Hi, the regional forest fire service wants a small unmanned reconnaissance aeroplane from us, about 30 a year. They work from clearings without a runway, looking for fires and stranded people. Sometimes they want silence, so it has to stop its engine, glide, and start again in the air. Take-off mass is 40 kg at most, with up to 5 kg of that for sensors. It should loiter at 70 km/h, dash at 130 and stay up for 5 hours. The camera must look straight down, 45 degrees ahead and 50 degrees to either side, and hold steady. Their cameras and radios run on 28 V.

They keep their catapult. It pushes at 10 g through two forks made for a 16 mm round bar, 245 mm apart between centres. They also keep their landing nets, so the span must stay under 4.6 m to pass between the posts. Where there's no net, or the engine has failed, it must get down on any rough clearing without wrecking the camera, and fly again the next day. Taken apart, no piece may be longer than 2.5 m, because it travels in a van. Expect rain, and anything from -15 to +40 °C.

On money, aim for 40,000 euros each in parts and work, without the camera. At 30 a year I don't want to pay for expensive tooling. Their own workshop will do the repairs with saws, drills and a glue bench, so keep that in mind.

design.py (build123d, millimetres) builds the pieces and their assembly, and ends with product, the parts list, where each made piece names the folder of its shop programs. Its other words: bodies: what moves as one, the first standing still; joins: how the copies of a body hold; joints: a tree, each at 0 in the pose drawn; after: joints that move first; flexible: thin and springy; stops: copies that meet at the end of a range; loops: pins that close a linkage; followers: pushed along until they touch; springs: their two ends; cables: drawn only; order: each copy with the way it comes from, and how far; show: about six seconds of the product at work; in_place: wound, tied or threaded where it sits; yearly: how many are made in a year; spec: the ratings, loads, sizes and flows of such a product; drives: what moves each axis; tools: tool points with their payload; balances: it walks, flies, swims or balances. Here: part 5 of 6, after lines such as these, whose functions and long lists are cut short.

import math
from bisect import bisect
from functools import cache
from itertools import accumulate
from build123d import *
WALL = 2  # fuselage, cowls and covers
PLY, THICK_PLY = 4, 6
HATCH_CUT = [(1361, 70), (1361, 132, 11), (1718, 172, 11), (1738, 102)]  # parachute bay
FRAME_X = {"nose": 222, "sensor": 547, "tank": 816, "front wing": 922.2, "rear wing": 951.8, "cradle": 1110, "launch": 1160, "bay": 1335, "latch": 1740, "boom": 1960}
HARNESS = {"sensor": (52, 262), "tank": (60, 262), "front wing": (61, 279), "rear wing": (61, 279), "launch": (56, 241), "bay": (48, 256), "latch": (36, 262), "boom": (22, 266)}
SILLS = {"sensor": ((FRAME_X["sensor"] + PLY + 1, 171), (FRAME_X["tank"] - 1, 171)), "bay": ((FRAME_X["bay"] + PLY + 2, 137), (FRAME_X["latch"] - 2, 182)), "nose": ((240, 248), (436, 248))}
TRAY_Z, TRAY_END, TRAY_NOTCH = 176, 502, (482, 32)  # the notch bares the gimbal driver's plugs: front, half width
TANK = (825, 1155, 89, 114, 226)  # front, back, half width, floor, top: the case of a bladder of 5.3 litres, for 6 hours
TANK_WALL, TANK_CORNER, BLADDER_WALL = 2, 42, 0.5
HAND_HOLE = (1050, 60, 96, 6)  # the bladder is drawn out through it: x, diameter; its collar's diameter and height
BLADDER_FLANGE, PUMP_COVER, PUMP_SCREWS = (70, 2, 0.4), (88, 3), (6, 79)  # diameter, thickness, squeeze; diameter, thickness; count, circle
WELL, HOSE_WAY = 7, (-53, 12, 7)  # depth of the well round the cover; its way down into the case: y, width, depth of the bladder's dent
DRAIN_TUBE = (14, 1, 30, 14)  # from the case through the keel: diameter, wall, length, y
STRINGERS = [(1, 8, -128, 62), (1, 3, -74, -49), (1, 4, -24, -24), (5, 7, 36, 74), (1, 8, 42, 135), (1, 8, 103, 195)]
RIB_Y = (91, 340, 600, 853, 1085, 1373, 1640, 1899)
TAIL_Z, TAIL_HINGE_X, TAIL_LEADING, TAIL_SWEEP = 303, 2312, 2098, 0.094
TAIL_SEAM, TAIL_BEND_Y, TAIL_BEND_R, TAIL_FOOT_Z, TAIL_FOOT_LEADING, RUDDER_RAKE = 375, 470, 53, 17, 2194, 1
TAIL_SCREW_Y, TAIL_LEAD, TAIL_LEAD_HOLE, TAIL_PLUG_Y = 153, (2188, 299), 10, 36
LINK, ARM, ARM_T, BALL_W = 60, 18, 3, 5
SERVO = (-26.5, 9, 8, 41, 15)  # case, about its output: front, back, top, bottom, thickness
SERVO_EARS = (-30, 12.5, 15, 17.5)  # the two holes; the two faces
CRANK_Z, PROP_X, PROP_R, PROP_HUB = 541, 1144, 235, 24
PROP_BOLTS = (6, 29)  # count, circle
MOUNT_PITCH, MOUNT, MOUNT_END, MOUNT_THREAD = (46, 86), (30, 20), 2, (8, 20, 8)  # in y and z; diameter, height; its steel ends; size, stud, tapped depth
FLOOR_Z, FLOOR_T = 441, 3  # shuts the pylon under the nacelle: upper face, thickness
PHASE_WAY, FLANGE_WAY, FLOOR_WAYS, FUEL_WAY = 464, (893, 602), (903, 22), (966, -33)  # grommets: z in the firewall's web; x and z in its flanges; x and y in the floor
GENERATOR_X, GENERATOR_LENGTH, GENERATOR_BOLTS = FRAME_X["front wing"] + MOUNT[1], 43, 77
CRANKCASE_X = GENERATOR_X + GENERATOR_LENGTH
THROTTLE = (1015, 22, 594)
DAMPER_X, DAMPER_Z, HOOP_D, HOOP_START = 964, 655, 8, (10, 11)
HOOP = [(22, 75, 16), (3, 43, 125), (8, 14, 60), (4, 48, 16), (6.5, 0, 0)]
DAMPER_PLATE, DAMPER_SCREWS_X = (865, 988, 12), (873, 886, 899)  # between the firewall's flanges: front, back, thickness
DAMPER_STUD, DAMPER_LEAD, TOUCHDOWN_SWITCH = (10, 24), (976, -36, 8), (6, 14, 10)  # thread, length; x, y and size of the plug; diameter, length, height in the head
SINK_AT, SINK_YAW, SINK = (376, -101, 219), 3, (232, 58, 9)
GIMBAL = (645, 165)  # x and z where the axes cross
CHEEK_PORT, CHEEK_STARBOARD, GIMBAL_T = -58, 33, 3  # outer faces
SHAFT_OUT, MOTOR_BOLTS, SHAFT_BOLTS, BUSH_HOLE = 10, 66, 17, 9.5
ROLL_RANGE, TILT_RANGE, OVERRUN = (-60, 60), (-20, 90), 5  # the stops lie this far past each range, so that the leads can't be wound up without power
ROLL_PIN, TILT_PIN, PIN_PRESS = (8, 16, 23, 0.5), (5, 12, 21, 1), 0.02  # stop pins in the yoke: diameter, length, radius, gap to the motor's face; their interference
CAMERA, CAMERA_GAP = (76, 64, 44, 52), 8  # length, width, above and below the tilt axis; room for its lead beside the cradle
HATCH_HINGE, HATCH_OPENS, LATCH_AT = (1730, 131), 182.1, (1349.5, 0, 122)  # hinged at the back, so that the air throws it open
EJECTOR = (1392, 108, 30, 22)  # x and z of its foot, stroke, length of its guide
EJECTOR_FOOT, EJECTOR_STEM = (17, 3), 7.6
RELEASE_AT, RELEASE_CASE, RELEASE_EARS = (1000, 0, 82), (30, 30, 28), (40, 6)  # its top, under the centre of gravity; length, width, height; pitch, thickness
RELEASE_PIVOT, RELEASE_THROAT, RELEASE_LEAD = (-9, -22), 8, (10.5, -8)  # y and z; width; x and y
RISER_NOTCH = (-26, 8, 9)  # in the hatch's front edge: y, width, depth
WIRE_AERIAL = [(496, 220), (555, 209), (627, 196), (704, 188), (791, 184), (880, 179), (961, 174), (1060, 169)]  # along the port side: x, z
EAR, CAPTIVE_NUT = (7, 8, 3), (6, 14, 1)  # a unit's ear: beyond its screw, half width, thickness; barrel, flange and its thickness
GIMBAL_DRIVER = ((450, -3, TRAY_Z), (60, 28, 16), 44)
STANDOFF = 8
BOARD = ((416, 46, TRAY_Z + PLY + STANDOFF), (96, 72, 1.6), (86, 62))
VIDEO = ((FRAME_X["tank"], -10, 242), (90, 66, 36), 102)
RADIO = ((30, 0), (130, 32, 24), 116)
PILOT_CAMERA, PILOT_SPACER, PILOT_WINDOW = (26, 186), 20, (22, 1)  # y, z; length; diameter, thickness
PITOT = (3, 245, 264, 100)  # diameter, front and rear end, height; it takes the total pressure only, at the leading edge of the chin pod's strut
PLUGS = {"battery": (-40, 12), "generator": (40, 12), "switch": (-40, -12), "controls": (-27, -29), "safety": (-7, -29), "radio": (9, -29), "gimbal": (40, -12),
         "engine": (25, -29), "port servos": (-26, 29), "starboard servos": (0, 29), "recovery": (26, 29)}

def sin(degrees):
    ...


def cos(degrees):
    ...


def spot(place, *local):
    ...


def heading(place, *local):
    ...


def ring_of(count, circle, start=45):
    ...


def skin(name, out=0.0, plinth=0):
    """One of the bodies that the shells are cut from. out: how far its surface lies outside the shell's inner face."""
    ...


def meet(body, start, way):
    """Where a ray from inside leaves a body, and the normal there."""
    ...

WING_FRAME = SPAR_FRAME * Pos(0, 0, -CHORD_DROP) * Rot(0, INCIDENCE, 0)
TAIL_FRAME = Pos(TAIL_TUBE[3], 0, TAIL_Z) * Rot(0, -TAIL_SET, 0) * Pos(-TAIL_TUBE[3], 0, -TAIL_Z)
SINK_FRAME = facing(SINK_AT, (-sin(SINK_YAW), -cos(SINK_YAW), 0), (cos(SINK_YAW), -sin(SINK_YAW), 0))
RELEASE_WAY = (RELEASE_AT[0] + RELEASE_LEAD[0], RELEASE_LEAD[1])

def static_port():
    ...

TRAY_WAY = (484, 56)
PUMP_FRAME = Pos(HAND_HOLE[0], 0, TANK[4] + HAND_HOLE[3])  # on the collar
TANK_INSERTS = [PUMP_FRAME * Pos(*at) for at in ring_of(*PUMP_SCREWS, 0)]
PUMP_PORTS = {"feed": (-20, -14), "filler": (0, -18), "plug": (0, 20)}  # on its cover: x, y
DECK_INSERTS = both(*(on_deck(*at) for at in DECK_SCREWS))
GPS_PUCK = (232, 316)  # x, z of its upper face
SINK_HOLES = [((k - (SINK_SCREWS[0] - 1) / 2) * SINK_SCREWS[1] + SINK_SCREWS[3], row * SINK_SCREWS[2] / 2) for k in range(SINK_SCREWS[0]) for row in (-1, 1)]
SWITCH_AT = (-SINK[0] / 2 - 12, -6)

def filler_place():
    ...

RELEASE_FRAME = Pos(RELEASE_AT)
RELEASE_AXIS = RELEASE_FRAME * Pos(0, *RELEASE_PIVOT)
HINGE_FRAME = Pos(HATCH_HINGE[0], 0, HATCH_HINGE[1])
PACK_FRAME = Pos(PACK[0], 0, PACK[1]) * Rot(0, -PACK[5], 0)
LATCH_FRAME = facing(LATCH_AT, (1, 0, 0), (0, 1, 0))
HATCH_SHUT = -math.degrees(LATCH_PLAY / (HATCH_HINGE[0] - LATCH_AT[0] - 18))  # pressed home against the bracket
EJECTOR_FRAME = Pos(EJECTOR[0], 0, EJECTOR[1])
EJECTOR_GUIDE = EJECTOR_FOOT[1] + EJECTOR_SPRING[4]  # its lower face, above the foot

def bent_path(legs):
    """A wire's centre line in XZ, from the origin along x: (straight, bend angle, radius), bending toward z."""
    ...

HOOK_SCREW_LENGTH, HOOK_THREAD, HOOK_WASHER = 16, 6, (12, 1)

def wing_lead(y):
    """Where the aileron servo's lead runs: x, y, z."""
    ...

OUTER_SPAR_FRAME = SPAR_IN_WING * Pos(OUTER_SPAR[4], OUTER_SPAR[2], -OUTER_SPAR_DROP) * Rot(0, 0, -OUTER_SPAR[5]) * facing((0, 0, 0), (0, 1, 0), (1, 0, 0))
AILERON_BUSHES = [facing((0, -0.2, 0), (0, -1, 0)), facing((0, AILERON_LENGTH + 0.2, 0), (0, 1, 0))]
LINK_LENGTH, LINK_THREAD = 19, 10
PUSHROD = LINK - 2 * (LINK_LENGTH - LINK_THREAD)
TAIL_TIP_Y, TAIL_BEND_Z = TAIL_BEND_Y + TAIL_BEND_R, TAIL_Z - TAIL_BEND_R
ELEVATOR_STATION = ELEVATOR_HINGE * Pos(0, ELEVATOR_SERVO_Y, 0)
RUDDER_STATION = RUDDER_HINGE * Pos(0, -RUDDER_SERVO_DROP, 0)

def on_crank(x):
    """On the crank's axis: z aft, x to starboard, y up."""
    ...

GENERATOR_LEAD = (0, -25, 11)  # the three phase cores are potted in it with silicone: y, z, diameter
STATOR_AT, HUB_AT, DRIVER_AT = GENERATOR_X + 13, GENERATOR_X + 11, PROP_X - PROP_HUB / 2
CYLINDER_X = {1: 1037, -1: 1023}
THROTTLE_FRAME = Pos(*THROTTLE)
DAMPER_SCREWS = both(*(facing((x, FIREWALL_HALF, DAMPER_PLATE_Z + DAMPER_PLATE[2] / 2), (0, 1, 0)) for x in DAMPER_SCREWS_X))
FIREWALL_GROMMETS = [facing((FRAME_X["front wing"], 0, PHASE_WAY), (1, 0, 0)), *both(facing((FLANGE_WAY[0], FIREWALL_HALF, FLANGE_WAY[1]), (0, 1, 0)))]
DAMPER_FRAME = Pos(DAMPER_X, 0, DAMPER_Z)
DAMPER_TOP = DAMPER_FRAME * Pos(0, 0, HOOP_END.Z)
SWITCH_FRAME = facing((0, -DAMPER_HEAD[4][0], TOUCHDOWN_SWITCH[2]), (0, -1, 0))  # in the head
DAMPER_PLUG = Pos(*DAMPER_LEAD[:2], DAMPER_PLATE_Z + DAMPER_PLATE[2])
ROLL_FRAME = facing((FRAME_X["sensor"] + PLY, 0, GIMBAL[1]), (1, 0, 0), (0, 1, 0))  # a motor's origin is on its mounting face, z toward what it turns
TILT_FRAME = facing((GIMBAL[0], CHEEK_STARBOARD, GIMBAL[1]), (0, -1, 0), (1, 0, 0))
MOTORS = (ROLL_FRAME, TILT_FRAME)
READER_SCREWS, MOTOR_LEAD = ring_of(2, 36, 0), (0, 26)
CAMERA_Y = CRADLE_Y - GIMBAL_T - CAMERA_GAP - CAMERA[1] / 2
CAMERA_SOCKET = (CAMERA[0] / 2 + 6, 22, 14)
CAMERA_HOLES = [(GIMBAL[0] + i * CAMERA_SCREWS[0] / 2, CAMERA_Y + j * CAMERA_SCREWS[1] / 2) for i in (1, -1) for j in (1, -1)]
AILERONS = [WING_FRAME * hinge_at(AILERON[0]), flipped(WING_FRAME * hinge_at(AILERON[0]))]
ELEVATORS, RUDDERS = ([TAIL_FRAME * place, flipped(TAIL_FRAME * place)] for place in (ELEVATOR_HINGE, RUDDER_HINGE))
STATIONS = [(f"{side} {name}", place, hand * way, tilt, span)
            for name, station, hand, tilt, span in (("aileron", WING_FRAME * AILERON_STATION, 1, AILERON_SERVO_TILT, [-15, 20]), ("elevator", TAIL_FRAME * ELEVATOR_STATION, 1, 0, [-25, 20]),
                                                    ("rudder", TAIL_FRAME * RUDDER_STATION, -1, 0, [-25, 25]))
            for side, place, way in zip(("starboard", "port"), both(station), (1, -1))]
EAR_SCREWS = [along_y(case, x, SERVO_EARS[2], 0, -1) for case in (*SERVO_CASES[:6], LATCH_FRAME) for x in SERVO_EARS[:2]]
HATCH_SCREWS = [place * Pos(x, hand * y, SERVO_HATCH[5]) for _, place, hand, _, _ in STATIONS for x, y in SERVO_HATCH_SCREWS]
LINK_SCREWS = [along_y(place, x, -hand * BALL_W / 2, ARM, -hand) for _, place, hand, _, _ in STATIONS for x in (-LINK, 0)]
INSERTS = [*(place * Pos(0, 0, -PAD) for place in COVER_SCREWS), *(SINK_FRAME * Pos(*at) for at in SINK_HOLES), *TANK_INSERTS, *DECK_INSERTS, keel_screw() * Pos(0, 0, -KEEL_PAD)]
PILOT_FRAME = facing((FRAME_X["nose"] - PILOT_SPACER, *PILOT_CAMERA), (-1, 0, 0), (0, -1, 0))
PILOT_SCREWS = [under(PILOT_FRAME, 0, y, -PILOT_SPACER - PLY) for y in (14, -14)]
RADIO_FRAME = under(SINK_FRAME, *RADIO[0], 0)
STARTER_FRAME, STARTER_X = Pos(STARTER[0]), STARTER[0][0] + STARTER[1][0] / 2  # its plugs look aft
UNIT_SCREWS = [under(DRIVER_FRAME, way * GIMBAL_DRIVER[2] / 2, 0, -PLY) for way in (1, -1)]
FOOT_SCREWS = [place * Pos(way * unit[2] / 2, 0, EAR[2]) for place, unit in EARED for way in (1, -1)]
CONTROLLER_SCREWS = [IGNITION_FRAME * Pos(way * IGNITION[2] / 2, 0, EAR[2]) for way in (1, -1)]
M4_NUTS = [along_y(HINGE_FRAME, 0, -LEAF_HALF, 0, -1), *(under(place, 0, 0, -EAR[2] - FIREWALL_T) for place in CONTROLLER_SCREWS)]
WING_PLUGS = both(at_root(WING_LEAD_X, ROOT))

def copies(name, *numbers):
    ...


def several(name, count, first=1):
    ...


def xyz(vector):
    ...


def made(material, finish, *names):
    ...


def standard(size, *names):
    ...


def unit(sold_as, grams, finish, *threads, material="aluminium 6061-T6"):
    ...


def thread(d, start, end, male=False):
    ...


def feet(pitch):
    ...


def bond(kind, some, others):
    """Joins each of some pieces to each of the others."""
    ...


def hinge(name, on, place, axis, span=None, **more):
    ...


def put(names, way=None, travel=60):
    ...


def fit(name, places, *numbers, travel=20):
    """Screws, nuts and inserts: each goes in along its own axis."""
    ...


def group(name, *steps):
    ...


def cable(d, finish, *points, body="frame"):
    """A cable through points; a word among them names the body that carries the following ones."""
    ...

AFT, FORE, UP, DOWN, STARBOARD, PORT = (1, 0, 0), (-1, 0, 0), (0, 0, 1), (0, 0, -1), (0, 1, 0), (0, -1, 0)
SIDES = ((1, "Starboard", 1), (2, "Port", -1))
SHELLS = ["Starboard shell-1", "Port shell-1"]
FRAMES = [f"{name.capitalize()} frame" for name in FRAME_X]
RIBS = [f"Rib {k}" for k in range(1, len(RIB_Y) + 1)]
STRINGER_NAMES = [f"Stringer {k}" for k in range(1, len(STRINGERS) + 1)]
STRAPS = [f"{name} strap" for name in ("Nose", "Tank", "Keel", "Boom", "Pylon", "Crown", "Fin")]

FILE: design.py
SURFACES = [f"{name}-{k}" for name in ("Aileron", "Elevator", "Rudder") for k in (1, 2)]
HORN_NAMES = several("Aileron horn", 2) + several("Tail horn", 4)
HATCH_NAMES = [f"{'Right' if hand > 0 else 'Left'} servo hatch-{k // 2 + 1}" for k, (_, _, hand, _, _) in enumerate(STATIONS)]
PAINT, ANODISED = "#dfe2e6 paint", "#34363a anodised aluminium"
ENGINE, SERVO_NAME = "petrol motor, two-stroke opposed twin 70 cc 5 kW with injection and silencer", "brushless servo 15 mm, 28 V 0.9 A 2.4 N m, with aluminium arm"
GENERATOR, TORQUE_MOTOR = "frameless starter-generator 70 x 18, 28 V 500 W", "frameless torque motor 60 x 10, 28 V 0.5 N m"
ENCODER, RELEASE, BALL_LINK = "absolute magnetic ring encoder 15 mm bore", "canopy release with closed jaw and servo actuator 28 V 0.9 A, 4 kN", "ball link M3"
BOBBIN = "rubber engine mount 30 x 20, M8 male-female, NBR 70 Shore A, 56 N/mm in shear and 376 along its axis"


def for_side(way, vector):
    return Vector(vector.X, way * vector.Y, vector.Z)


def nose_strips(side):
    return [f"{side} {name} nose strip" for name in ("inner", "outer")]


def sills(k):
    return [f"{name.capitalize()} sill-{k}" for name in SILLS if k == 1 or name != "nose"]  # to port the heat sink leaves no room for the nose's


def mount_parts(k):
    return [f"{name}-{k}" for name in ("Engine mount", "Mount stud", "Mount nut")]


def servo_steps(k):
    """Station k: the servo gets its rod, goes into its hatch, and that into the wing or tail."""
    name, place, hand, _, _ = STATIONS[k - 1]
    out, aft, side = heading(place, 0, 0, 1), heading(place, 1, 0, 0), heading(place, 0, -hand, 0)
    link = lambda n: [f"Link ball-{n}", f"Ball link-{n}"]
    return [group(f"{name} servo", put([f"Servo case-{k}", f"Servo arm-{k}"]), put(link(2 * k - 1), side, 20), *fit("Link screw", LINK_SCREWS, 2 * k - 1),
                  put(f"Pushrod-{k}", aft, 20), put(f"Rod nut-{2 * k - 1}", aft, 40), put(f"Rod nut-{2 * k}", aft, 20), put(link(2 * k), aft, 20),
                  put(HATCH_NAMES[k - 1], out, 50), *fit("Servo screw", EAR_SCREWS, 2 * k - 1, 2 * k)),
            put(f"@{name} servo", out, 50), *fit("Hatch screw", HATCH_SCREWS, 2 * k - 1, 2 * k), *fit("Link screw", LINK_SCREWS, 2 * k)]


def aileron_steps(k, side, _):
    return group(f"{side} aileron", put(f"Aileron-{k}"), *(put(f"Hinge bush-{2 * k - 1 + n}", heading(AILERONS[k - 1] * place, *UP), 10) for n, place in enumerate(AILERON_BUSHES)))


def wing_steps(k, side, way):
    aft, span, up = (for_side(way, heading(WING_FRAME, *axis)) for axis in (AFT, STARBOARD, UP))
    swept, hinge_line = for_side(way, heading(WING_FRAME * OUTER_SPAR_FRAME, *UP)), for_side(way, heading(AILERONS[0], *STARBOARD))
    return group(f"{side} wing", put(f"Main spar-{k}"), *(put(f"Rib {n}-{k}", -span, RIB_Y[n - 1]) for n in (3, 2, 1)), *(put(f"Rib {n}-{k}", span, 300) for n in (4, 5)), put(f"Spar splice-{k}", aft, 60),
                 put(f"Outer spar-{k}", swept, 300), *(put(f"Rib {n}-{k}", swept, 650) for n in (6, 7, 8)), put([f"{name}-{k}" for name in ("Inner web", "Outer web", *STRINGER_NAMES)], up, 60),
                 put(f"{side} servo seat-1", span, 30), put(f"Wing plug-{k}", -span, 25), *(put(f"{name}-1", -aft, 30) for name in nose_strips(side)),
                 put(f"{side} lower skin-1", -up, 70), put(f"{side} upper skin-1", up, 70), put(f"@{side} aileron", aft, 120),
                 put(f"Aileron horn-{k}", -up, 40), put(f"Aileron rod-{k}", hinge_line, 1150), put(f"{side} wing tip-1", swept, 70), *servo_steps(k))


def tail_steps(k, side, way):
    return group(f"{side} tail", put(f"{side} tailplane-1"), put(f"Tail plug-{k}", (0, -way, 0), 70), put(f"{side} tail tip-1", (0, way, 0), 40), put(f"Elevator-{k}", heading(TAIL_FRAME, *AFT), 90),
                 put(f"Tail horn-{k}", heading(TAIL_FRAME, *UP), 30), put(f"Elevator rod-{k}", (0, -way, 0), 470), put(f"Rudder-{k}", heading(RUDDERS[0], *AFT), 90), put(f"Tail horn-{k + 2}", (0, -way, 0), 30),
                 put(f"Rudder rod-{k}", heading(RUDDERS[0], *PORT), 260), *servo_steps(k + 2), *servo_steps(k + 4))


def motor_steps(k, name):
    back = heading(MOTORS[k - 1], *DOWN)
    return [group(f"{name} rotor", put(f"Motor shaft-{k}"), put(f"Torque rotor-{k}", back, 40)),
            group(f"{name} cap", put(f"Motor cap-{k}"), put(f"Wave washer-{k}", -back, 15), put([f"Rear outer ring-{k}", f"Rear inner ring-{k}"], -back, 15), put(f"Grommet-{k}", back, 15)),
            group(f"{name} motor", put(f"Motor housing-{k}"), put([f"Front outer ring-{k}", f"Front inner ring-{k}"], back, 40), put(f"Torque stator-{k}", back, 40), put(f"@{name} rotor", back, 60),
                  put(f"@{name} cap", back, 25), put(f"Encoder ring-{k}", back, 15), put(f"Encoder reader-{k}", back, 15), put(several("Reader screw", 2, 2 * k - 1), back, 15))]


def on_board(name):
    """The top of one of the power board's plugs, and a point above it."""
    x, y = PLUGS[name]
    return [Vector(BOARD[0]) + Vector(x, y, z) for z in (9, 24)]


def harness(slot, last):
    """From the power board aft through the frames, in one of twelve places round the starter's feed."""
    dy, dz = ring_of(12, 18, 0)[slot] if slot is not None else (0, 0)
    names = list(HARNESS)[:list(HARNESS).index(last) + 1]
    points = [(FRAME_X[name] + 2, *HARNESS[name]) for name in names] + [(1010, 58, 252), (1113, 54, 250.5)] * (len(names) > 4) + [(1260, 52, 248)] * (len(names) > 5) + [(1540, 42, 272), (1660, 38, 277)] * (len(names) > 6)
    return [(x, y + dy, z + dz) for x, y, z in sorted([(490, 52, 250), *points])]


def on_port_side(d, points):
    return [for_side(-1, meet(skin("hull", WALL), (x, 0, z), STARBOARD)[0] + Vector(0, d / 2 + 0.6, 0)) for x, z in points]


def under_belly(d, points):
    return [meet(skin("hull", WALL), (x, y, 200), DOWN)[0] - Vector(0, 0, d / 2 + 0.6) for x, y in points]


def down_to_keel(y):
    """From behind the launch bar down to the keel, and forward under the tank."""
    return [(1240, 2 * y, 200), (1228, 1.5 * y, 135), (1195, y, 105), (FRAME_X["launch"] + 2, y, 100), (FRAME_X["cradle"] + 3, y, 99.5)]


def on_pump(name):
    """The top of a nipple or of the plug on the pump's cover."""
    return spot(PUMP_FRAME, *PUMP_PORTS[name], PUMP_COVER[1] + 6)


def up_the_pylon(way, x, y):
    """Through a grommet in the nacelle's floor, off its middle."""
    return [(FLOOR_WAYS[0] + x, way * FLOOR_WAYS[1] + y, FLOOR_Z + z) for z in (-14, 6)]


def filler_hose():
    """From the pump's cover down between bladder and case, and through the drain tube into the skid."""
    (x, *_), (y, _, dent), tube = HAND_HOLE, HOSE_WAY, DRAIN_TUBE[3]
    radius, side, high, low = TANK_CORNER - TANK_WALL - dent / 2, TANK[2] - TANK_CORNER, TANK[4] - TANK_CORNER, TANK[3] + TANK_CORNER
    arcs = [(x, -side - radius * cos(a), (high if a > 0 else low) + radius * sin(a)) for a in (55, 30, 1, -1, -30, -60, -90)]
    return cable(5, "#d9c441 rubber", on_pump("filler"), (x, -24, 252), (x, -40, 252), (x, y + 2, 240), (x, y, 227), (x, y - 5, 219), *arcs, (x, -6, low - radius), (x, tube - 4, 119), (x, tube, 108), (x, tube, 88), spot(filler_place(), 0, 0, -16))


def phase_cores():
    """Three single cores of 4 mm2 from the starter controller to the stator, with a grommet of their own."""
    lead, cores = CRANK_Z + GENERATOR_LEAD[1], []
    for k, (u, v) in enumerate(((-2.1, -1.2), (0, 2.4), (2.1, -1.2))):
        y = 4.4 * (k - 1)
        cores.append(cable(4, "black rubber", (STARTER_X, 1.5 * y, PHASE_WAY), (910, u, PHASE_WAY + v), (925, u, PHASE_WAY + v), (933.5, y, 476), (932.5, y, 500), (935, y, lead - 4 + v),
                           (GENERATOR_X + 2, u, lead + v), (STATOR_AT - 5, u, lead - 2 + v)))
    return cores


def out_of_channel(way, x, z):
    """From between the firewall's flanges out through the grommet in one of them, off its middle."""
    return [(FLANGE_WAY[0] + x, way * y, FLANGE_WAY[1] + z) for y in (36, 49)]


def up_the_hoop():
    """The touchdown switch's lead is tied along the back of the port hoop."""
    place, path = DAMPER_FRAME * Rot(0, 0, 270) * Pos(HOOP_START[0], 0, HOOP_START[1]), bent_path(HOOP)
    return [spot(place, (path @ t).X, HOOP_D / 2 + 1.7, (path @ t).Z) for t in (0.3, 0.48, 0.66, 0.84)]


def wing_leads(k, side, way):
    root = [spot(WING_PLUGS[0], 0, 0, -y) for y in (32, 19)]
    ribs = [spot(WING_PLUGS[0], 0, 0, 14), *(spot(WING_FRAME, *wing_lead(y + PLY / 2)) for y in RIB_Y[1:5])]
    servo = [spot(STATIONS[0][1], x, 36, 0) for x in (-106, SERVO[0] - LINK)]
    across_deck = [(1010, 64, 241), (1060, 56, 234.5)] if way > 0 else [(1010, 50, 243.5), (1060, 50, 243), (1095, 36, 238), (1104, 10, 235), (1103, -24, 235)]
    return [cable(4, "grey plastic", *on_board(f"{side.lower()} servos"), *harness(9 + k, "rear wing"), *across_deck, *(for_side(way, p) for p in root)),
            cable(4, "grey plastic", *(for_side(way, p) for p in ribs + servo))]


def tail_leads(k, side, way):
    """One cable to the socket in the tail block, and one from the plug to each of the two servos."""
    (x, z), placed = TAIL_LEAD, lambda points: [for_side(way, spot(TAIL_FRAME, *point)) for point in points]
    servo = lambda station, y: [spot(station, at, y, 0) for at in (-108, SERVO[0] - LINK)]
    from_plug = lambda shift: [(x + shift, TAIL_PLUG_Y + y, z) for y in (26, 44)]
    bend = [(2200, TAIL_BEND_Y + TAIL_BEND_R * sin(a), TAIL_BEND_Z + TAIL_BEND_R * cos(a)) for a in (0, 45, 90)]
    return [cable(4.5, "grey plastic", *on_board(f"{side.lower()} servos"), *harness(7 * (k - 1), "boom"), *placed([(2130, 8, 266), (x - 3, 3, 273), (x, 6, z - 9), (x, TAIL_PLUG_Y - 17, z)])),
            cable(4, "grey plastic", *placed([*from_plug(-2.2), (2194, 222, TAIL_Z), *servo(ELEVATOR_STATION, 36)])),
            cable(4, "grey plastic", *placed([*from_plug(2.2), (2186, 240, TAIL_Z), (x, TAIL_SEAM - 25, TAIL_Z), *bend, (2194, TAIL_TIP_Y, 188), *servo(RUDDER_STATION, -36)]))]


product = {
    "name": "LUNA X-2000 reconnaissance UAV",
    "yearly": 30,
    "pieces": {
        **made("PC", PAINT, "Starboard shell", "Port shell", "Starboard upper skin", "Starboard lower skin", "Port upper skin", "Port lower skin"),
        **made("PC", "clear", *nose_strips("Starboard"), *nose_strips("Port"), *STRINGER_NAMES, "Inner web", "Outer web"),
        **made("PVC", PAINT, "Aileron"),
        **made("plywood", "birch", *FRAMES, "Tray", "Root plate", *RIBS, "Spar splice", "Longeron", "Sensor sill", "Bay sill", "Nose sill"),
        **made("PA12", PAINT, "Nose cover", "Deck panel", "Deck lid", "Sink seat", "Chin pod", "Rear dome", "Skid", "Fin cap", "Tail block", "Parachute hatch", "Hatch hinge", "Front cowl", "Rear cowl", "Elevator", "Rudder",
               "Starboard wing tip", "Port wing tip", "Starboard tailplane", "Port tailplane", "Starboard tail tip", "Port tail tip", "Right servo hatch", "Left servo hatch"),
        **made("PA12", "white plastic", "Cover arch", "Fin stub", "Cowl bridge", "Latch bracket", "Ejector", "Keel block", "Tray bearer", "Launch saddle", "Starboard servo seat", "Port servo seat", *STRAPS),
        **made("PA12", "white paint", "Tank"),
        **made("spring steel", "steel", "Ejector spring"),
        **made("silicone", "#8c3a2e rubber", "Baffle seal"),
        **made("aluminium 7075-T6", "aluminium", "Joiner", "Anchor plate", "Damper plate"), **made("aluminium 7075-T6", ANODISED, "Launch bar"),
        **made("aluminium 5052-H32", "aluminium", "Heat shield", "Shield tail", "Firewall"), **made("mild steel S235", "zinc steel", "Trim plate"),
        **made("aluminium 6061-T6", "aluminium", "Main spar", "Outer spar", "Tail tube", "Generator housing", "Drain tube"),
        **made("aluminium 6061-T6", PAINT, "Hook socket"),
        **made("aluminium 6061-T6", ANODISED, "Heat sink", "Motor housing", "Motor cap", "Propeller washer", "Aileron horn", "Tail horn", "Damper base", "Sensor plate"),
        **made("aluminium 5052-H32", ANODISED, "Roll yoke", "Camera guard", "Camera cradle"),
        **made("stainless steel 304", "#4a4d52 paint", "Damper hoop", "Damper head"),
        **made("stainless steel 304", "stainless steel", "Aileron rod", "Elevator rod", "Rudder rod", "Tail pin"),
        **made("alloy steel 42CrMo4", "blackened steel", "Hook rod", "Hook head", "Barb"),
        **made("stainless steel 303", "stainless steel", "Motor shaft", "Rotor hub"),
        **made("FR4", "green", "Power board"),
        **standard("ISO7380 M3x8", "Cover screw", "Unit screw", "Standoff screw", "Link screw", "Camera screw", "Pump screw"), **standard("TAPPING 2.9x9.5", "Fin screw", "Shield screw"),
        **standard("ISO4762 M6x16", "Wing bolt", "Hub screw"), **standard("ISO7380 M4x8", "Foot screw", "Sensor screw"), **standard("ISO4762 M3x45", "Roll motor bolt", "Tilt motor bolt"),
        **standard("TAPPING 2.2x6.5", "Hatch screw", "Filler screw"),
        **standard("BEARING 6805", "Front outer ring", "Front inner ring"), **standard("BEARING 6802", "Rear outer ring", "Rear inner ring"),
        **{name: {"bought": size} for name, size in {
            "Joiner bolt": "ISO4762 M6x50", "Firewall bolt": "ISO4762 M6x20", "Mount screw": "ISO4762 M8x12", "Trim bolt": "ISO4762 M6x40", "Generator bolt": "ISO4762 M4x50",
            "Board screw": "ISO7380 M3x5", "Tail screw": "ISO7380 M3x16", "Keel screw": "ISO7380 M3x10", "Hook screw": f"ISO4762 M4x{HOOK_SCREW_LENGTH}",
            "Sink screw": "ISO4762 M3x12", "Radio screw": "ISO4762 M3x8", "Guard screw": "ISO4762 M3x10", "Yoke screw": "ISO10642 M3x14", "Shaft screw": "ISO10642 M3x10",
            "Reader screw": "ISO7380 M2.5x6", "Throttle screw": "ISO4762 M2x8", "Servo screw": "TAPPING 2.2x9.5", "Shield tail screw": "TAPPING 2.9x6.5", "Washer M8": "ISO7089 M8", "Lock nut M8": "ISO7040 M8",
            "Washer M6": "ISO7089 M6", "Lock nut M6": "ISO7040 M6", "Lock nut M3": "ISO10511 M3", "Insert": "INSERT M3x5", "Pushrod": f"ROD M3x{PUSHROD}",
            "Wing pin": "ISO2338 8x20", "Hook pin": "ISO2338 3x20", "Hatch bolt": "ISO4762 M4x55", "Lock nut M4": "ISO10511 M4", "Rod nut": "ISO4035 M3",
            "Propeller bolt": "ISO4762 M5x40", "Release screw": "ISO4762 M5x30", "Pilot screw": "ISO4762 M3x30", "Controller screw": "ISO7380 M4x12", "Damper screw": "ISO7380 M6x16",
            "Damper stud": "ROD M{}x{}".format(*DAMPER_STUD), "Ejector pin": "ISO2338 3x16",
            "Roll stop pin": "ISO2338 {}x{}".format(*ROLL_PIN), "Tilt stop pin": "ISO2338 {}x{}".format(*TILT_PIN)}.items()},
        "Deck screw": {"bought": "ISO7380 M3x8", "finish": PAINT},  # its head is painted over
        "Hook washer": unit("plain washer 4.3 x 12 x 1, large series, zinc steel", 0.8, "zinc steel", material="mild steel"),
        "Wave washer": {**unit("wave spring washer for bearing 6802, 23.6 x 20.2 x 0.25, 25 N", 0.25, "steel", material="spring steel"), "flexible": True},
        "Hinge bush": unit("flanged plain bush 3 x 4.5 x 5, flange 7.5, plastic", 0.1, "black plastic", material="acetal (POM)"),
        "Camera spacer": unit(f"aluminium spacer 3.2 x 7 x {PILOT_SPACER}", 1.6, "aluminium"), "Pilot window": unit("glass window 22 x 1", 1, "clear", material="glass"),
        "Hatch buffer": unit("rubber bump stop 20 x 10, bonded", 2.5, "white rubber", material="rubber"),
        "Tank band": unit("self-adhesive sponge rubber tape 36 x 4.5, NBR", 12, "black rubber", material="rubber NBR"),
        "Tank pad": unit("self-adhesive sponge rubber pad 100 x 30 x 7, NBR", 3, "black rubber", material="rubber NBR"),
        "Screw eye": unit("screw eye M4 x 10, eye 8, stainless", 3.5, "blackened steel", thread(4, (0, 0, -7), (0, 0, 0), True), material="stainless steel 304"),
        "Touchdown switch": unit("sealed impact switch 6 mm, closes at 12 g", 2, "black plastic", material="PA6"),
        "Damper socket": unit("push-pull socket 8 mm, 2 poles", 2, "nickel", material="brass"), "Damper plug": unit("push-pull plug 8 mm, 2 poles", 4, "black plastic", material="PA6"),
        "Tail socket": unit("keyed blind-mate socket with floating contacts, 6 poles 3 A", 3, "black plastic", material="PA6"),
        "Tail plug": unit("keyed blind-mate plug, 6 poles 3 A", 3, "black plastic", material="PA6"),
        "Captive nut": unit("bond-in flanged nut M4 x 4, self-locking, stainless", 1.5, "stainless steel", thread(4, (0, 0, -CAPTIVE_NUT[2]), (0, 0, PLY - 0.3)), material="stainless steel 304"),
        "Hub washer": unit("heavy washer DIN 7349 M6", 4.6, "zinc steel", material="mild steel"),
        "Grommet": unit("rubber grommet for a 5 mm hole", 0.2, "black rubber", material="rubber"), "Cable bush": unit("nylon cable bush 9 x 13", 0.3, "white plastic", material="PA6"),
        "Lead grommet": unit("rubber grommet for a 14 mm hole in a 3 mm wall, bore 10, NBR", 0.7, "black rubber", material="rubber NBR"),
        "Wing socket": unit("keyed blind-mate socket with floating contacts, 3 poles 5 A", 4, "black plastic", material="PA6"), "Wing plug": unit("keyed blind-mate plug, 3 poles 5 A", 4, "black plastic", material="PA6"),
        "Standoff": unit("hexagon standoff M3 x 8, female-female, brass", 1.4, "brass", thread(3, (0, 0, 0), (0, 0, STANDOFF)), material="brass"),
        "Silencer": unit(ENGINE, 430, "blackened steel", material="stainless steel 304"),
        "Engine": unit(ENGINE, 2170, "#34363a paint", *(thread(4, spot(on_crank(CRANKCASE_X), *at, 0), spot(on_crank(CRANKCASE_X), *at, 9)) for at in ring_of(4, GENERATOR_BOLTS, 0)),
                       *(thread(2, spot(THROTTLE_FRAME, x, SERVO_EARS[2], 0), spot(THROTTLE_FRAME, x, 8, 0)) for x in SERVO_EARS[:2])),
        "Crankshaft": unit(ENGINE, 620, "steel", thread(6, (0, 0, -27), (0, 0, -10)), *(thread(5, (*at, DRIVER_AT - HUB_AT - 29), (*at, DRIVER_AT - HUB_AT - 43)) for at in ring_of(*PROP_BOLTS, 0)), material="steel"),
        "Throttle spindle": unit(ENGINE, 18, "brass", material="brass"),
        "Engine mount": unit(BOBBIN, 13, "black rubber", material="rubber NBR"),
        "Mount stud": unit(BOBBIN, 18, "zinc steel", thread(8, (0, 0, -MOUNT_THREAD[1]), (0, 0, 0), True), material="steel"),
        "Mount nut": unit(BOBBIN, 14, "zinc steel", thread(8, (0, 0, MOUNT[1]), (0, 0, MOUNT[1] - MOUNT_THREAD[2])), material="steel"),
        "Propeller": unit("three-blade carbon pusher propeller 18.5 x 16", 230, "#45484e plastic", material="PA6-GF30"),
        "Generator stator": unit(GENERATOR, 310, "copper", material="steel"), "Generator rotor": unit(GENERATOR, 115, "steel", material="steel"),
        "Engine controller": unit("ignition and injection controller 28 V 25 W", 120, ANODISED),
        "Starter controller": unit("starter and rectifier unit 28 V 18 A, 70 A in the phases to start", 170, ANODISED),
        "Fuel pump": unit("in-tank fuel pump module with cover, strainer, filter and regulator 28 V 10 W, 3 bar", 190, "aluminium"),
        "Fuel bladder": unit("fuel bladder 5.3 litres with flanged neck 60, NBR on fabric", 125, "black rubber", material="rubber NBR"),
        "Fuel filler": unit("flanged self-sealing fuel filling and draining port 8 mm", 4, "aluminium"),
        "Pitot tube": unit("pitot tube 3 mm", 0.6, "stainless steel", material="stainless steel 304"), "Static port": unit("flush static port 5 mm with barb", 0.4, PAINT),
        "Servo case": unit(SERVO_NAME, 38, ANODISED),
        "Servo arm": unit(SERVO_NAME, 4, ANODISED, thread(3, (0, BALL_W / 2, ARM), (0, BALL_W / 2 + ARM_T, ARM))),
        "Link ball": unit(BALL_LINK, 0.6, "brass", material="brass"),
        "Ball link": unit(BALL_LINK, 0.6, "black plastic", thread(3, (LINK_LENGTH, 0, 0), (LINK_LENGTH - LINK_THREAD - 1, 0, 0)), material="PA6"),
        "Torque stator": unit(TORQUE_MOTOR, 138, "copper", material="steel"), "Torque rotor": unit(TORQUE_MOTOR, 54, "steel", material="steel"),
        "Encoder ring": unit(ENCODER, 7, "steel", material="steel"), "Encoder reader": unit(ENCODER, 5, "green plastic", material="FR4"),
        "Camera": unit("daylight zoom and thermal camera block 28 V 14 W", 1000, "#26282b paint", *(thread(3, (x - GIMBAL[0], y - CAMERA_Y, CAMERA[2]), (x - GIMBAL[0], y - CAMERA_Y, CAMERA[2] - 7)) for x, y in CAMERA_HOLES)),
        "Video processor": unit("video encoder, tracker and recorder 28 V 12 W", 330, ANODISED),
        "Gimbal driver": unit("two-axis brushless gimbal driver 28 V, 2 x 3 A", 45, ANODISED, *feet(GIMBAL_DRIVER[2])),
        "Autopilot": unit("autopilot with gyros, magnetometer, air data and satellite receiver 28 V 8 W", 190, ANODISED),
        "Pilot camera": unit("pilot's camera 19 mm, 12 V 2 W", 45, ANODISED, *(thread(3, (0, y, 0), (0, y, 6)) for y in (14, -14))),
        "Radio": unit("data and video link 28 V 30 W", 210, "aluminium"),
        "Converter": unit("buck-boost converter, quarter brick, 18 to 36 V in, 28 V 10 A out", 75, ANODISED),
        "Link aerial": unit("steered link aerial 5 GHz", 70, "white plastic", material="ABS"),
        "Satellite aerial": unit("satellite patch aerial 36 mm", 30, "black plastic", material="ABS"),
        "Rear aerial": unit("satellite patch aerial 18 mm", 8, "black plastic", material="ABS"),

        "Battery": unit("cased lithium-ion battery pack 7S 25.2 V 21 Ah with protection, thermistor and enable input", 2650, "#2f4f7f plastic", material="ABS"),
        "Safety switch": unit("sealed key switch 9 mm, two poles, off-on-armed, 28 V 4 A", 9, "blackened steel", material="steel"),
        "Parachute": unit("packed parachute 17 m2 with slider, sprung pilot chute and bag, for 40 kg at 5 m/s", 1450, "#c9612a plastic", material="PA6"),
        "Release case": unit(RELEASE, 85, "aluminium"), "Release hook": unit(RELEASE, 14, "steel", material="steel"),
    },
    "bodies": {
        "frame": ["Starboard shell-1"],
        "propeller": ["Crankshaft-1", "Propeller-1", "Propeller washer-1", *several("Propeller bolt", 6), "Rotor hub-1", "Generator rotor-1", "Hub washer-1", "Hub screw-1"],
        "throttle": ["Servo arm-7", "Throttle spindle-1"],
        **{body: members for k, (name, *_) in enumerate(STATIONS, 1) for body, members in (
            (name, [SURFACES[k - 1], HORN_NAMES[k - 1], f"Link ball-{2 * k}", f"Link screw-{2 * k}", *several("Hinge bush", 2, 2 * k - 1) * ("aileron" in name)]),
            (f"{name} servo", [f"Servo arm-{k}", f"Link ball-{2 * k - 1}", f"Link screw-{2 * k - 1}"]),
            (f"{name} rod", [f"Pushrod-{k}", *several("Ball link", 2, 2 * k - 1), *several("Rod nut", 2, 2 * k - 1)]))},
        "sensor roll": ["Roll yoke-1", "Roll stop pin-1", "Tilt stop pin-1", "Camera guard-1", *several("Guard screw", 2), "Motor shaft-1", "Torque rotor-1", "Front inner ring-1", "Rear inner ring-1", "Encoder ring-1", "Cable bush-1", "Grommet-2", *several("Yoke screw", 4), "Motor housing-2", "Motor cap-2",
                        "Torque stator-2", "Front outer ring-2", "Rear outer ring-2", "Wave washer-2", "Encoder reader-2", *copies("Reader screw", 3, 4), *several("Tilt motor bolt", 4)],
        "sensor tilt": ["Camera cradle-1", "Camera-1", *several("Camera screw", 4), "Motor shaft-2", "Torque rotor-2", "Front inner ring-2", "Rear inner ring-2", "Encoder ring-2", "Cable bush-2", *several("Shaft screw", 4)],
        "latch": ["Servo arm-8"],
        "hatch": ["Parachute hatch-1", "Parachute-1"],
        "ejector": ["Ejector-1", "Ejector pin-1"],
        "canopy release": ["Release hook-1"],
    },
    # Screws in metal threads that have no lock nut, the keyed rotor hub's among them, are set with medium threadlocker
    "joins": [
        *bond("glue", SHELLS[:1], SHELLS[1:]),
        *bond("glue", [f"{name}-1" for name in (*FRAMES, *STRAPS, "Tray bearer", "Deck panel", "Cover arch", "Cowl bridge", "Fin stub", "Tail block", "Chin pod", "Rear dome", "Skid", "Hatch hinge", "Keel block", "Launch saddle", "Anchor plate", "Hatch buffer")], SHELLS),
        *bond("glue", ["Drain tube-1", *several("Tank band", 2)], ["Tank-1"]), *bond("glue", several("Tail socket", 2), ["Tail block-1"]), *[[f"Static port-{k}", shell, "glue"] for k, shell in enumerate(SHELLS, 1)],
        *bond("snap", several("Lead grommet", 3), ["Firewall-1"]), *bond("snap", several("Lead grommet", 2, 4), ["Cowl bridge-1"]), ["Lead grommet-6", "Deck panel-1", "snap"], ["Baffle seal-1", "Rear cowl-1", "snap"],
        *[join for k, shell in enumerate(SHELLS, 1) for join in bond("glue", sills(k), [shell])],
        *bond("glue", several("Longeron", 2), ["Tank frame-1", "Front wing frame-1", "Rear wing frame-1", "Anchor plate-1", "Cradle frame-1", "Launch frame-1"]),
        *[[f"Captive nut-{k}", owner, "glue"] for k, owner in enumerate(["Tray-1"] * 4 + ["Cowl bridge-1"] * 2 + ["Tank frame-1"] * 2 + ["Sensor frame-1"] * 4, 1)],
        *bond("glue", several("Root plate", 2), ["Front wing frame-1", "Rear wing frame-1", "Tank frame-1", "Cradle frame-1", "Launch frame-1", "Bay frame-1", "Deck panel-1"]),
        *bond("glue", ["Root plate-1"], copies("Wing pin", 1, 3)), *bond("glue", ["Root plate-2"], copies("Wing pin", 2, 4)),
        *[[a, b, "glue"] for a, b in (("Tray-1", "Nose frame-1"), ("Tray-1", "Tray bearer-1"), ("Keel block-1", "Nose frame-1"), ("Launch bar-1", "Launch saddle-1"), ("Launch saddle-1", "Launch frame-1"), ("Pitot tube-1", "Chin pod-1"),
                                      ("Latch bracket-1", "Bay frame-1"), ("Ejector pin-1", "Ejector-1"), ("Tank pad-1", "Tank frame-1"), ("Tank pad-2", "Launch frame-1"), ("Pilot window-1", "Nose cover-1"),
                                      ("Touchdown switch-1", "Damper head-1"), ("Damper socket-1", "Damper plate-1"), ("Sink seat-1", "Port shell-1"), ("Sink seat-1", "Cover arch-1"), ("Safety switch-1", "Sink seat-1"),
                                      ("Link aerial-1", "Chin pod-1"), ("Satellite aerial-1", "Nose cover-1"), ("Rear aerial-1", "Rear dome-1"),
                                      ("Cowl bridge-1", "Firewall-1"), ("Deck panel-1", "Front wing frame-1"), ("Drain tube-1", "Keel strap-1"), ("Pylon strap-1", "Sensor frame-1"), ("Boom strap-1", "Boom frame-1"),
                                      ("Tail tube-1", "Tail block-1"), ("Tail pin-1", "Tail block-1"), *zip(HORN_NAMES, SURFACES))],
        ["Generator stator-1", "Generator housing-1", "glue"], ["Generator rotor-1", "Rotor hub-1", "glue"],  # oven-cured epoxy for 200 C
        ["Converter-1", "Power board-1", "glue"],  # its pins are soldered, and the glue takes the shocks
        ["Parachute-1", "Parachute hatch-1", "glue"],  # hook-and-loop tape holds the bag, and the pilot chute draws the canopy out of it
        *bond("glue", several("Damper hoop", 4), ["Damper base-1"]), *bond("weld", several("Damper hoop", 4), ["Damper head-1"]),
        *bond("weld", ["Hook rod-1", *several("Barb", 4)], ["Hook head-1"]),
        ["Hook pin-1", "Hook socket-1", "press"], *bond("press", ["Roll stop pin-1", "Tilt stop pin-1"], ["Roll yoke-1"]),
        # The knurled inserts are melted in
        *[[f"Insert-{k}", owner, "press"] for k, owner in enumerate(["Cover arch-1"] * 2 + ["Cowl bridge-1"] * 2 + ["Rear cowl-1"] * 4 + ["Sink seat-1"] * len(SINK_HOLES) + ["Tank-1"] * len(TANK_INSERTS)
                                                                 + ["Deck panel-1"] * len(DECK_INSERTS) + ["Keel block-1"], 1)],
        *[join for k, side, _ in SIDES for join in (
            *bond("glue", [f"{name}-{k}" for name in (*RIBS, *STRINGER_NAMES, "Inner web", "Outer web")] + [f"{name}-1" for name in (f"{side} wing tip", *nose_strips(side))], [f"{side} upper skin-1", f"{side} lower skin-1"]),
            *bond("glue", [f"{side} upper skin-1"], [f"{side} lower skin-1"]),
            *bond("glue", [f"Rib 1-{k}", f"Spar splice-{k}"], [f"Main spar-{k}"]), [f"Spar splice-{k}", f"Outer spar-{k}", "glue"],
            *([f"Stringer {n}-{k}", f"Rib {rib}-{k}", "glue"] for n, (first, last, _, _) in enumerate(STRINGERS, 1) for rib in range(first, last + 1)),
            [f"Aileron rod-{k}", f"Rib 8-{k}", "glue"], *bond("press", several("Hinge bush", 2, 2 * k - 1), [f"Aileron-{k}"]),
            [f"{side} servo seat-1", f"Rib 5-{k}", "glue"], [f"Tail plug-{k}", f"{side} tailplane-1", "glue"], [f"{side} tail tip-1", f"{side} tailplane-1", "glue"],
            [f"Elevator rod-{k}", f"{side} tailplane-1", "glue"], [f"Rudder rod-{k}", f"{side} tail tip-1", "glue"])],
        *[[f"{a}-{k}", f"{b}-{k}", kind] for k in (1, 2) for a, b, kind in (
            ("Torque stator", "Motor housing", "glue"), ("Torque rotor", "Motor shaft", "glue"), ("Encoder ring", "Motor shaft", "glue"), ("Cable bush", "Motor shaft", "glue"), ("Grommet", "Motor cap", "snap"),
            ("Wing socket", "Root plate", "glue"), ("Wing plug", "Rib 1", "glue"), ("Front outer ring", "Motor housing", "glue"),
            ("Front inner ring", "Motor shaft", "press"), ("Rear inner ring", "Motor shaft", "press"))],  # the rear outer ring slides, and the wave washer preloads both bearings
    ],
    "joints": [
        hinge("propeller", "frame", on_crank(PROP_X), UP),
        hinge("throttle", "frame", THROTTLE_FRAME, STARBOARD, [0, 80]),
        *[joint for name, place, _, _, span in STATIONS for joint in (
            hinge(name, "frame", place, STARBOARD, span), hinge(f"{name} servo", "frame", place * Pos(-LINK, 0, 0), STARBOARD), hinge(f"{name} rod", f"{name} servo", place * Pos(-LINK, 0, ARM), STARBOARD))],
        hinge("sensor roll", "frame", ROLL_FRAME, UP, list(ROLL_RANGE)),
        hinge("sensor tilt", "sensor roll", TILT_FRAME, DOWN, list(TILT_RANGE)),
        hinge("latch", "frame", LATCH_FRAME, PORT, [0, 90]),
        hinge("hatch", "frame", HINGE_FRAME, PORT, [HATCH_SHUT, HATCH_OPENS], after={"latch": 90}, holds_by=["Parachute hatch-1", "Servo arm-8"]),  # once it is open, the air holds it on its buffer
        {"name": "ejector", "type": "slide", "on": "frame", "moves": "ejector", "at": xyz(EJECTOR_FRAME.position), "axis": DOWN, "range": [-1, EJECTOR[2]], "after": {"latch": 90, "hatch": 20}},
        hinge("canopy release", "frame", RELEASE_AXIS, FORE, [0, 80]),  # lets the riser go at touchdown
    ],
    "stops": [{"joint": joint, "at": at, "between": [f"{a}-1", f"{b}-1"]} for joint, at, a, b in (
        ("hatch", HATCH_SHUT, "Parachute hatch", "Latch bracket"), ("hatch", HATCH_OPENS, "Parachute hatch", "Hatch buffer"), ("ejector", -1, "Ejector", "Latch bracket"), ("ejector", EJECTOR[2], "Ejector pin", "Latch bracket"))],
    "followers": [{"joint": "ejector", "between": ["Ejector-1", "Parachute hatch-1"], "toward": 1}],
    "springs": [{"copy": "Ejector spring-1", "from": ["ejector", xyz(spot(EJECTOR_FRAME, 0, 0, EJECTOR_FOOT[1]))], "to": ["frame", xyz(spot(EJECTOR_FRAME, 0, 0, EJECTOR_GUIDE))]}],
    "loops": [{"between": [f"{name} rod", name], "at": xyz(spot(place, 0, 0, ARM)), "axis": xyz(heading(place, *STARBOARD))} for name, place, *_ in STATIONS],
    "drives": [
        {"joint": "propeller", "by": ["Engine-1", "Crankshaft-1"], "rated": 6.8, "peak": 7.5, "speed": 42000},
        *[{"joint": joint, "by": [f"Servo case-{k}", f"Servo arm-{k}"], "rated": 1, "peak": 2.4, "speed": 300} for k, joint in enumerate([*(name for name, *_ in STATIONS), "throttle", "latch"], 1)],
        *[{"joint": joint, "by": [f"Torque stator-{k}", f"Torque rotor-{k}"], "rated": 0.5, "peak": 1.4, "speed": 60} for k, joint in enumerate(("sensor roll", "sensor tilt"), 1)],
        {"joint": "canopy release", "by": ["Release case-1", "Release hook-1"], "rated": 2, "peak": 4, "speed": 300},
    ],
    "tools": [{"on": "Camera-1", "at": [GIMBAL[0], 0, GIMBAL[1]], "payload_kg": 5}],  # 5 kg is the whole sensor payload, of which platform, camera and processor as drawn make 3.1
    "balances": True,
    # Electrics. The 28 V bus is fed by the generator (18 A through the starter controller, 20 A fuse) and buffered by the battery (20 A fuse); all branches are fused on the power board.
    #   The key switch's first step enables the battery; its second arms the engine.
    #   Three safe rails, each through one diode from the bus and one straight from the battery (a 5 A fuse on either side), so that they outlive a fault of either:
    #     2 A: autopilot, which feeds the pilot camera and both satellite aerials, reads the touchdown switch and sends the servos their commands through the board.
    #          It has two plugs, each with its supply and return: one commands the six surfaces, the other throttle, latch and release.
    #     2 A each: hatch latch servo and canopy release (0.9 A peak).
    #     The touchdown switch closes at 12 g, above the catapult's 10 and the canopy's 6. The autopilot heeds it only when the hatch has been open for 5 s,
    #          the engine stands, and height and a steady sink put the ground within 20 m; else the riser stays on.
    #   A data bus runs from the autopilot to the radio, the gimbal driver, the starter and the engine controller; over it the engine is stopped and started in flight.
    #   28 V, 2 A each: the six surface servos and the throttle servo (0.9 A peak), each on its own fuse and pins; wings and tail halves plug in as they slide on.
    #   The converter on the power board, behind a fuse of 15 A, holds 28 V for the next two branches while the bus falls with the battery.
    #   28 V, 3 A: radio, with leads to the link aerial in the chin pod, the wire aerial along the port side and the video processor.
    #   28 V, 7.5 A: gimbal driver, with leads to the roll and tilt motors (3 A peak each), their encoders and the camera, whose video it passes to the video processor.
    #   28 V, 3 A, through the key switch: engine controller (spark plugs, injector, Hall sensor), fuel pump and the starter's enable, one lead each.
    #   No two plugs on the power board are alike, and all but the two of 60 A latch.
    #   The battery has two single cores, and the starter-generator three of 4 mm2, in silicone, for 70 A in starting and 18 A steady.
    #   Every other electric cable is sheathed, and holds its supply, return and signal cores.
    "cables": [
        *[cable(4, colour, (344, y, 228), (362, y, 228), *(point + Vector(0, y - 58, 0) for point in on_board("battery")[::-1])) for y, colour in ((54.4, "red plastic"), (61.6, "black plastic"))],
        cable(6, "red plastic", *on_board("generator"), *harness(None, "tank"), (848, 50, 280), (872, 31, 325), (895, 26, 385), *up_the_pylon(1, 0, 1.7), (897, 22, 459), (STARTER_X, 18, 460)),
        *[cable(4, "grey plastic", *on_board(name), (x, 2, 216), (x, -12, 198)) for name, x in (("controls", 392), ("safety", 410))],
        cable(2.5, "grey plastic", (400, -40, 204), (398, -46, 220), spot(RADIO_FRAME, -10, 0, 38), spot(RADIO_FRAME, -10, 0, 24)),
        cable(2.5, "grey plastic", (468, -44, 196), (480, -52, 194), (TRAY_WAY[0] + 3, -TRAY_WAY[1] + 3, TRAY_Z), (476, -40, 160), (456, -17, 164)),
        cable(2.5, "grey plastic", (440, -26, 204), (462, -24, 238), (549, -18, 280), (760, -12, 290), (818, -10, 288), (862, -12, 320), (894, -19, 400), *up_the_pylon(-1, -3.2, 1), (895, -19, 454), (STARTER_X, -16, 455)),
        cable(2.5, "grey plastic", (STARTER_X, -12, 464), (894, -11, 470), (902, -10, 490), (904, -10, CRANK_Z - 30)),
        cable(3, "white plastic", (PITOT[2], 0, PITOT[3]), (284, 3, 101), (297, 6, 114), (300, 6, 140), (330, -10, 156), (440, -50, 158), (TRAY_WAY[0] - 5, -TRAY_WAY[1] - 3, TRAY_Z), (474, -60, 194), (456, -52, 198)),  # pitot hose
        cable(3, "white plastic", (445, -20, 204), (462, 0, 232), *harness(1, "bay"), (1540, 50, 277), (1660, 46, 280), (1694, 54, 268), (1699, 68, 240), spot(static_port(), 0, 0, -10)),  # static hose
        cable(3, "white plastic", (1660, 46, 280), (1690, 24, 287), (1700, -20, 288), (1700, -54, 268), (1699, -68, 240), for_side(-1, spot(static_port(), 0, 0, -10))),  # its branch to port, from a tee
        cable(3, "black plastic", *on_board("radio"), (420, -20, 232), spot(RADIO_FRAME, 10, 0, 40), spot(RADIO_FRAME, 10, 0, 24)),
        cable(3, "red plastic", *on_board("switch"), (366, -20, 230), (356, -58, 222), (340, -66, 217), (300, -66, 213), spot(SINK_FRAME, SWITCH_AT[0] + 14, SWITCH_AT[1], -28), spot(SINK_FRAME, *SWITCH_AT, -22)),
        cable(2.5, "red plastic", spot(SINK_FRAME, SWITCH_AT[0], SWITCH_AT[1] + 2, -22), (256, -64, 218), (300, -65, 218), (340, -65, 222), (357, -56, 227), (364, -20, 236), (362, 30, 236), (356, 44, 230), (344, 46, 228)),  # the battery's enable
        cable(4, "black plastic", *on_board("gimbal"), (478, 46, 204), (*TRAY_WAY, TRAY_Z + 2), (478, 40, 162), (465, 11, 166)),
        cable(3, "black plastic", (368, -32, 192), (356, -42, 196), (348, -62, 194), (330, -65, 194), (290, -65, 194), (250, -63, 192), (238, -40, 190), (238, 12, 188), (226, *PILOT_CAMERA), PILOT_FRAME.position),
        cable(2.5, "black plastic", (385, -32, 204), (378, -26, 260), (352, -8, 298), (290, 0, 299), (246, 0, 298), (GPS_PUCK[0], 0, GPS_PUCK[1] - 10)),  # unplugs at the autopilot
        cable(2.5, "black plastic", (455, -32, 204), (465, -10, 235), *harness(3, "launch"), (1260, 40, 256), (1318, 14, 272), (1328, 8, 292), (1328, 8, 305), (1332, 4, 309)),
        cable(2.5, "black plastic", spot(RADIO_FRAME, 40, 0, 24), (462, -64, 216), (TRAY_WAY[0], -TRAY_WAY[1], 200), (TRAY_WAY[0], -TRAY_WAY[1], 172), (440, -40, 150), (320, 0, 152), (300, 8, 140), (300, 8, 110), (300, 4, 50)),
        cable(4, "black plastic", spot(RADIO_FRAME, 20, 0, 24), (470, -40, 236), (549, -12, 256), (740, -10, 256), (VIDEO[0][0] - VIDEO[1][2], -10, 256)),
        cable(4, "black plastic", (440, 11, 168), (470, 32, 160), (TRAY_WAY[0] + 4, TRAY_WAY[1] - 4, TRAY_Z + 2), (500, 20, 230), (549, -4, 268), (740, 8, 262), (VIDEO[0][0] - VIDEO[1][2], 8, 256)),
        cable(3, "#2a4fa0 plastic", (462, -40, 204), (475, -46, 235), (549, -25, 268), (760, -25, 286), (818, -25, 288), (866, -24, 322), (896, -25, 400), *up_the_pylon(-1, -1, -2.9), (890, -30, 478), (884, -31, 560),
              (886, -29, 592), *out_of_channel(-1, -1.5, 2), (906, -61, 606), (945, -58, 606), (970, -41, 606), spot(DAMPER_PLUG, 0, 0, -DAMPER_PLATE[2])),
        cable(3, "#2a4fa0 plastic", spot(DAMPER_PLUG, 0, 0, 26), spot(DAMPER_PLUG, 0, -3, 36), *up_the_hoop(), spot(DAMPER_TOP, 5, -25, 9), spot(DAMPER_TOP * SWITCH_FRAME, 0, 0, 2)),
        cable(3, "red plastic", *on_board("engine"), *harness(6, "rear wing"), (1005, 46, 256), (1034, 28, 256), (1047, 21, 252), on_pump("plug")),
        cable(3, "red plastic", *on_board("engine"), *harness(8, "tank"), (850, 44, 268), (876, 26, 315), (898, 19, 380), *up_the_pylon(1, 0, -3.2), (897, 15, 453), (STARTER_X, 12, 452)),  # the starter's enable
        cable(3, "red plastic", *on_board("engine"), *harness(5, "tank"), (860, 34, 300), (902, -12, 395), *up_the_pylon(-1, 0, 3.2), (907, -14, 470), (909, -10, 490), (910, -10, CRANK_Z - 30)),
        cable(4, "grey plastic", *on_board("recovery"), *harness(4, "tank"), (856, 36, 306), (900, -14, 385), *up_the_pylon(-1, 2.6, -0.6), (900, -20, 470), (886, -8, 490), (882, 20, 560), (886, 27, 592),
              *out_of_channel(1, -1.3, 2.2), (906, 62, 606), (945, 64, 603), (972, 58, 598), spot(THROTTLE_FRAME, SERVO[0], 34, 0)),
        *phase_cores(),
        *[cable(4, "black rubber", (900, 9 * way, CRANK_Z + 30), (897, 14 * way, 594), *out_of_channel(way, 2.5, -0.5), (908, 56 * way, 599), (950, 60 * way, 591), (982, 68 * way, 584), (x - 20, 88 * way, 581), (x, 106 * way, 568),
                (x, 108 * way, CRANK_Z + 8)) for way, x in CYLINDER_X.items()],
        cable(3, "black plastic", (899, 2, CRANK_Z + 30), (892, 10, 594), *out_of_channel(1, -1.5, -2.6), (903, 62, 595), (935, 60, 597), (958, 44, 603), (980, 8, 602), (THROTTLE[0] - 15, 2, 598)),  # injector and Hall sensor
        # The 3 bar hose is PTFE in steel braid, in one length. It stays behind the firewall, away from the starter's leads
        cable(5, "#d9c441 rubber", on_pump("feed"), (1022, -15, 254), (990, -22, 264), (970, -30, 305), *((*FUEL_WAY, FLOOR_Z + z) for z in (-14, 8)), (966, -48, 495), (966, -56, CRANK_Z), (970, -40, 586), (985, -18, 595), (THROTTLE[0] - 14, -6, 596)),
        filler_hose(),
        # The aircraft hangs on its back from one aramid riser at its centre of gravity. It lies along the belly in a tear-off sleeve, and its slack is stowed in the pack.
        cable(5, "#d8dade plastic", *(spot(RELEASE_FRAME, x, 0, RELEASE_PIVOT[1] + 5.6) for x in (0, 14)), (1050, 0, 45.5), (1088, 0, 48), (1124, 0, 86), *under_belly(5, [(1180, -8), (1290, -22), (1350, RISER_NOTCH[0])]),
              "hatch", (HATCH_CUT[0][0] + 5, RISER_NOTCH[0], 102), (1385, RISER_NOTCH[0], 116), spot(PACK_FRAME, 0, RISER_NOTCH[0], 30)),
        cable(3, "#a8202a plastic", spot(RADIO_FRAME, RADIO[2] / 2 - 6, 0, 12), spot(SINK_FRAME, SINK[0] / 2 - 22, 0, -8), *(spot(SINK_FRAME, SINK[0] / 2 + x, 0, -1.7) for x in (-14, -2)), *on_port_side(3, WIRE_AERIAL[:3])),
        cable(6, "#d8dade plastic", *on_port_side(6, WIRE_AERIAL[2:])),
        *[lead for leads in (wing_leads, tail_leads) for side in SIDES for lead in leads(*side)],
        cable(4, "grey plastic", *on_board("recovery"), *harness(2, "launch"), (1205, 56, 250), (1242, 20, 232), *down_to_keel(-11), (1030, -9, 104), (*RELEASE_WAY, 94), (*RELEASE_WAY, RELEASE_AT[2])),
        cable(4, "grey plastic", *on_board("recovery"), *harness(9, "bay"), (1356, 36, 232), spot(LATCH_FRAME, -12, 66, 2), spot(LATCH_FRAME, -15, SERVO[3], 0)),
        cable(3, "black plastic", (480, -12, 168), (489, -14, 172), (494, -10, 186), spot(ROLL_FRAME, *MOTOR_LEAD, -48), spot(ROLL_FRAME, *MOTOR_LEAD, -28)),
        cable(2.5, "black plastic", (480, -10, 163), (492, -4, 152), spot(ROLL_FRAME, 0, -16, -48)),
        cable(3, "black plastic", (480, 2, 168), (498, 1.6, 163.7), (555, 1.6, 163.7), "sensor roll", (569, 1.6, 163.7), (576, 8, 176), (578, 16, 192), (584, 36, 199), (615, 76, 200), spot(TILT_FRAME, *MOTOR_LEAD, -48), spot(TILT_FRAME, *MOTOR_LEAD, -28)),
        cable(2.5, "black plastic", (480, 6, 171), (498, 0, 166.9), (555, 0, 166.9), "sensor roll", (569, 0, 166.9), (577, 4, 156), (578, 12, 138), (586, 36, 128), (620, 82, 136), spot(TILT_FRAME, -8, -18, -58), spot(TILT_FRAME, 0, -16, -48)),  # tilt encoder
        cable(3, "black plastic", (480, -3, 168), (498, -1.6, 163.7), (555, -1.6, 163.7), "sensor roll", (569, -1.6, 163.7), (574, 2, 152), (574, 14, 138), (580, 38, 134), (620, 80, 146), spot(TILT_FRAME, 0, 0, -54), spot(TILT_FRAME, 0, 0, -40),
              "sensor tilt", *(spot(TILT_FRAME, 0, 0, z) for z in (0, SHAFT_OUT)), spot(TILT_FRAME, 9, 2, SHAFT_OUT + GIMBAL_T + 5), spot(TILT_FRAME, 40, 10, SHAFT_OUT + GIMBAL_T + 4),
              *(Vector(GIMBAL[0], CAMERA_Y, GIMBAL[1]) + Vector(CAMERA_SOCKET) + Vector(x, y, 0) for x, y in ((9, 7), (0, 0)))),
    ],
    # Frames and blocks are bonded in a jig that cradles the starboard shell and sets each at its station, on mandrels for joiner and tail tube. Each wing is bonded in its lower skin's tool.
    "order": [
        *motor_steps(1, "roll"), *motor_steps(2, "tilt"),
        group("sensor frame", put("Sensor frame-1"), put(several("Captive nut", 4, 9), FORE, 15), put("Pylon strap-1", UP, 20)),
        group("boom frame", put("Boom frame-1"), put("Boom strap-1", DOWN, 20)),
        group("yoke", put("Roll yoke-1"), put("Roll stop pin-1", FORE, 20), put("Tilt stop pin-1", PORT, 20)),
        group("sensor", put("Sensor plate-1"), put("@roll motor", FORE, 30), put(several("Roll motor bolt", 4), FORE, 60), put(several("Lock nut M3", 4), AFT, 15), put("@yoke", AFT, 30), put(several("Yoke screw", 4), AFT, 20),
              put("Cable bush-1", AFT, 20), put("Camera guard-1", AFT, 20), put(several("Guard screw", 2), AFT, 15),
              put("@tilt motor", STARBOARD, 30), put(several("Tilt motor bolt", 4), STARBOARD, 60), put("Camera cradle-1", UP, 80), put(several("Shaft screw", 4), PORT, 90), put("Cable bush-2", PORT, 20), put("Camera-1", DOWN, 130),
              put(several("Camera screw", 4), UP, 15)),
        group("power board", put("Power board-1"), put("Converter-1", UP, 20)),
        group("avionics", put("Tray-1"), put("Nose frame-1", FORE, 20), put(several("Captive nut", 4), DOWN, 15), put(several("Camera spacer", 2), FORE, 20), put("Pilot camera-1", FORE, 20),
              *fit("Pilot screw", PILOT_SCREWS, 1, 2, travel=35), put("Gimbal driver-1", DOWN, 20), *fit("Unit screw", UNIT_SCREWS, 1, 2),
              put(several("Standoff", 4), UP, 20), put(several("Standoff screw", 4), DOWN, 20), put("Tray bearer-1", DOWN, 20), put("@power board", UP, 30), put(several("Board screw", 4), UP, 20),
              put("Autopilot-1", UP, 20), *fit("Foot screw", FOOT_SCREWS, 3, 4)),
        group("launch frame", put("Launch frame-1"), put("Tank pad-2", FORE, 15)),
        group("firewall", put("Firewall-1"), put("Engine controller-1", FORE, 50), *fit("Controller screw", CONTROLLER_SCREWS, 1, 2), *fit("Lock nut M4", M4_NUTS, 2, 3),
              put("Damper plate-1", UP, 30), *fit("Damper screw", DAMPER_SCREWS, *range(1, len(DAMPER_SCREWS) + 1)), put("Damper socket-1", UP, 20), *fit("Lead grommet", FIREWALL_GROMMETS, 1, 2, 3)),
        group("tank", put("Tank-1"), *fit("Insert", INSERTS, *range(19, 19 + len(TANK_INSERTS))), {"put": several("Tank band", 2), "in_place": "wound"}),
        group("deck", put("Deck panel-1"), *fit("Insert", INSERTS, *range(len(INSERTS) - len(DECK_INSERTS), len(INSERTS))), put("Lead grommet-6", UP, 15)),
        group("bridge", put("Cowl bridge-1"), *fit("Insert", INSERTS, 3, 4), put(several("Captive nut", 2, 5), DOWN, 15), put(several("Lead grommet", 2, 4), UP, 15)),
        group("tank frame", put("Tank frame-1"), put(several("Captive nut", 2, 7), AFT, 15), put("Tank pad-1", AFT, 15), put("Video processor-1", FORE, 20), *fit("Foot screw", FOOT_SCREWS, 7, 8)),
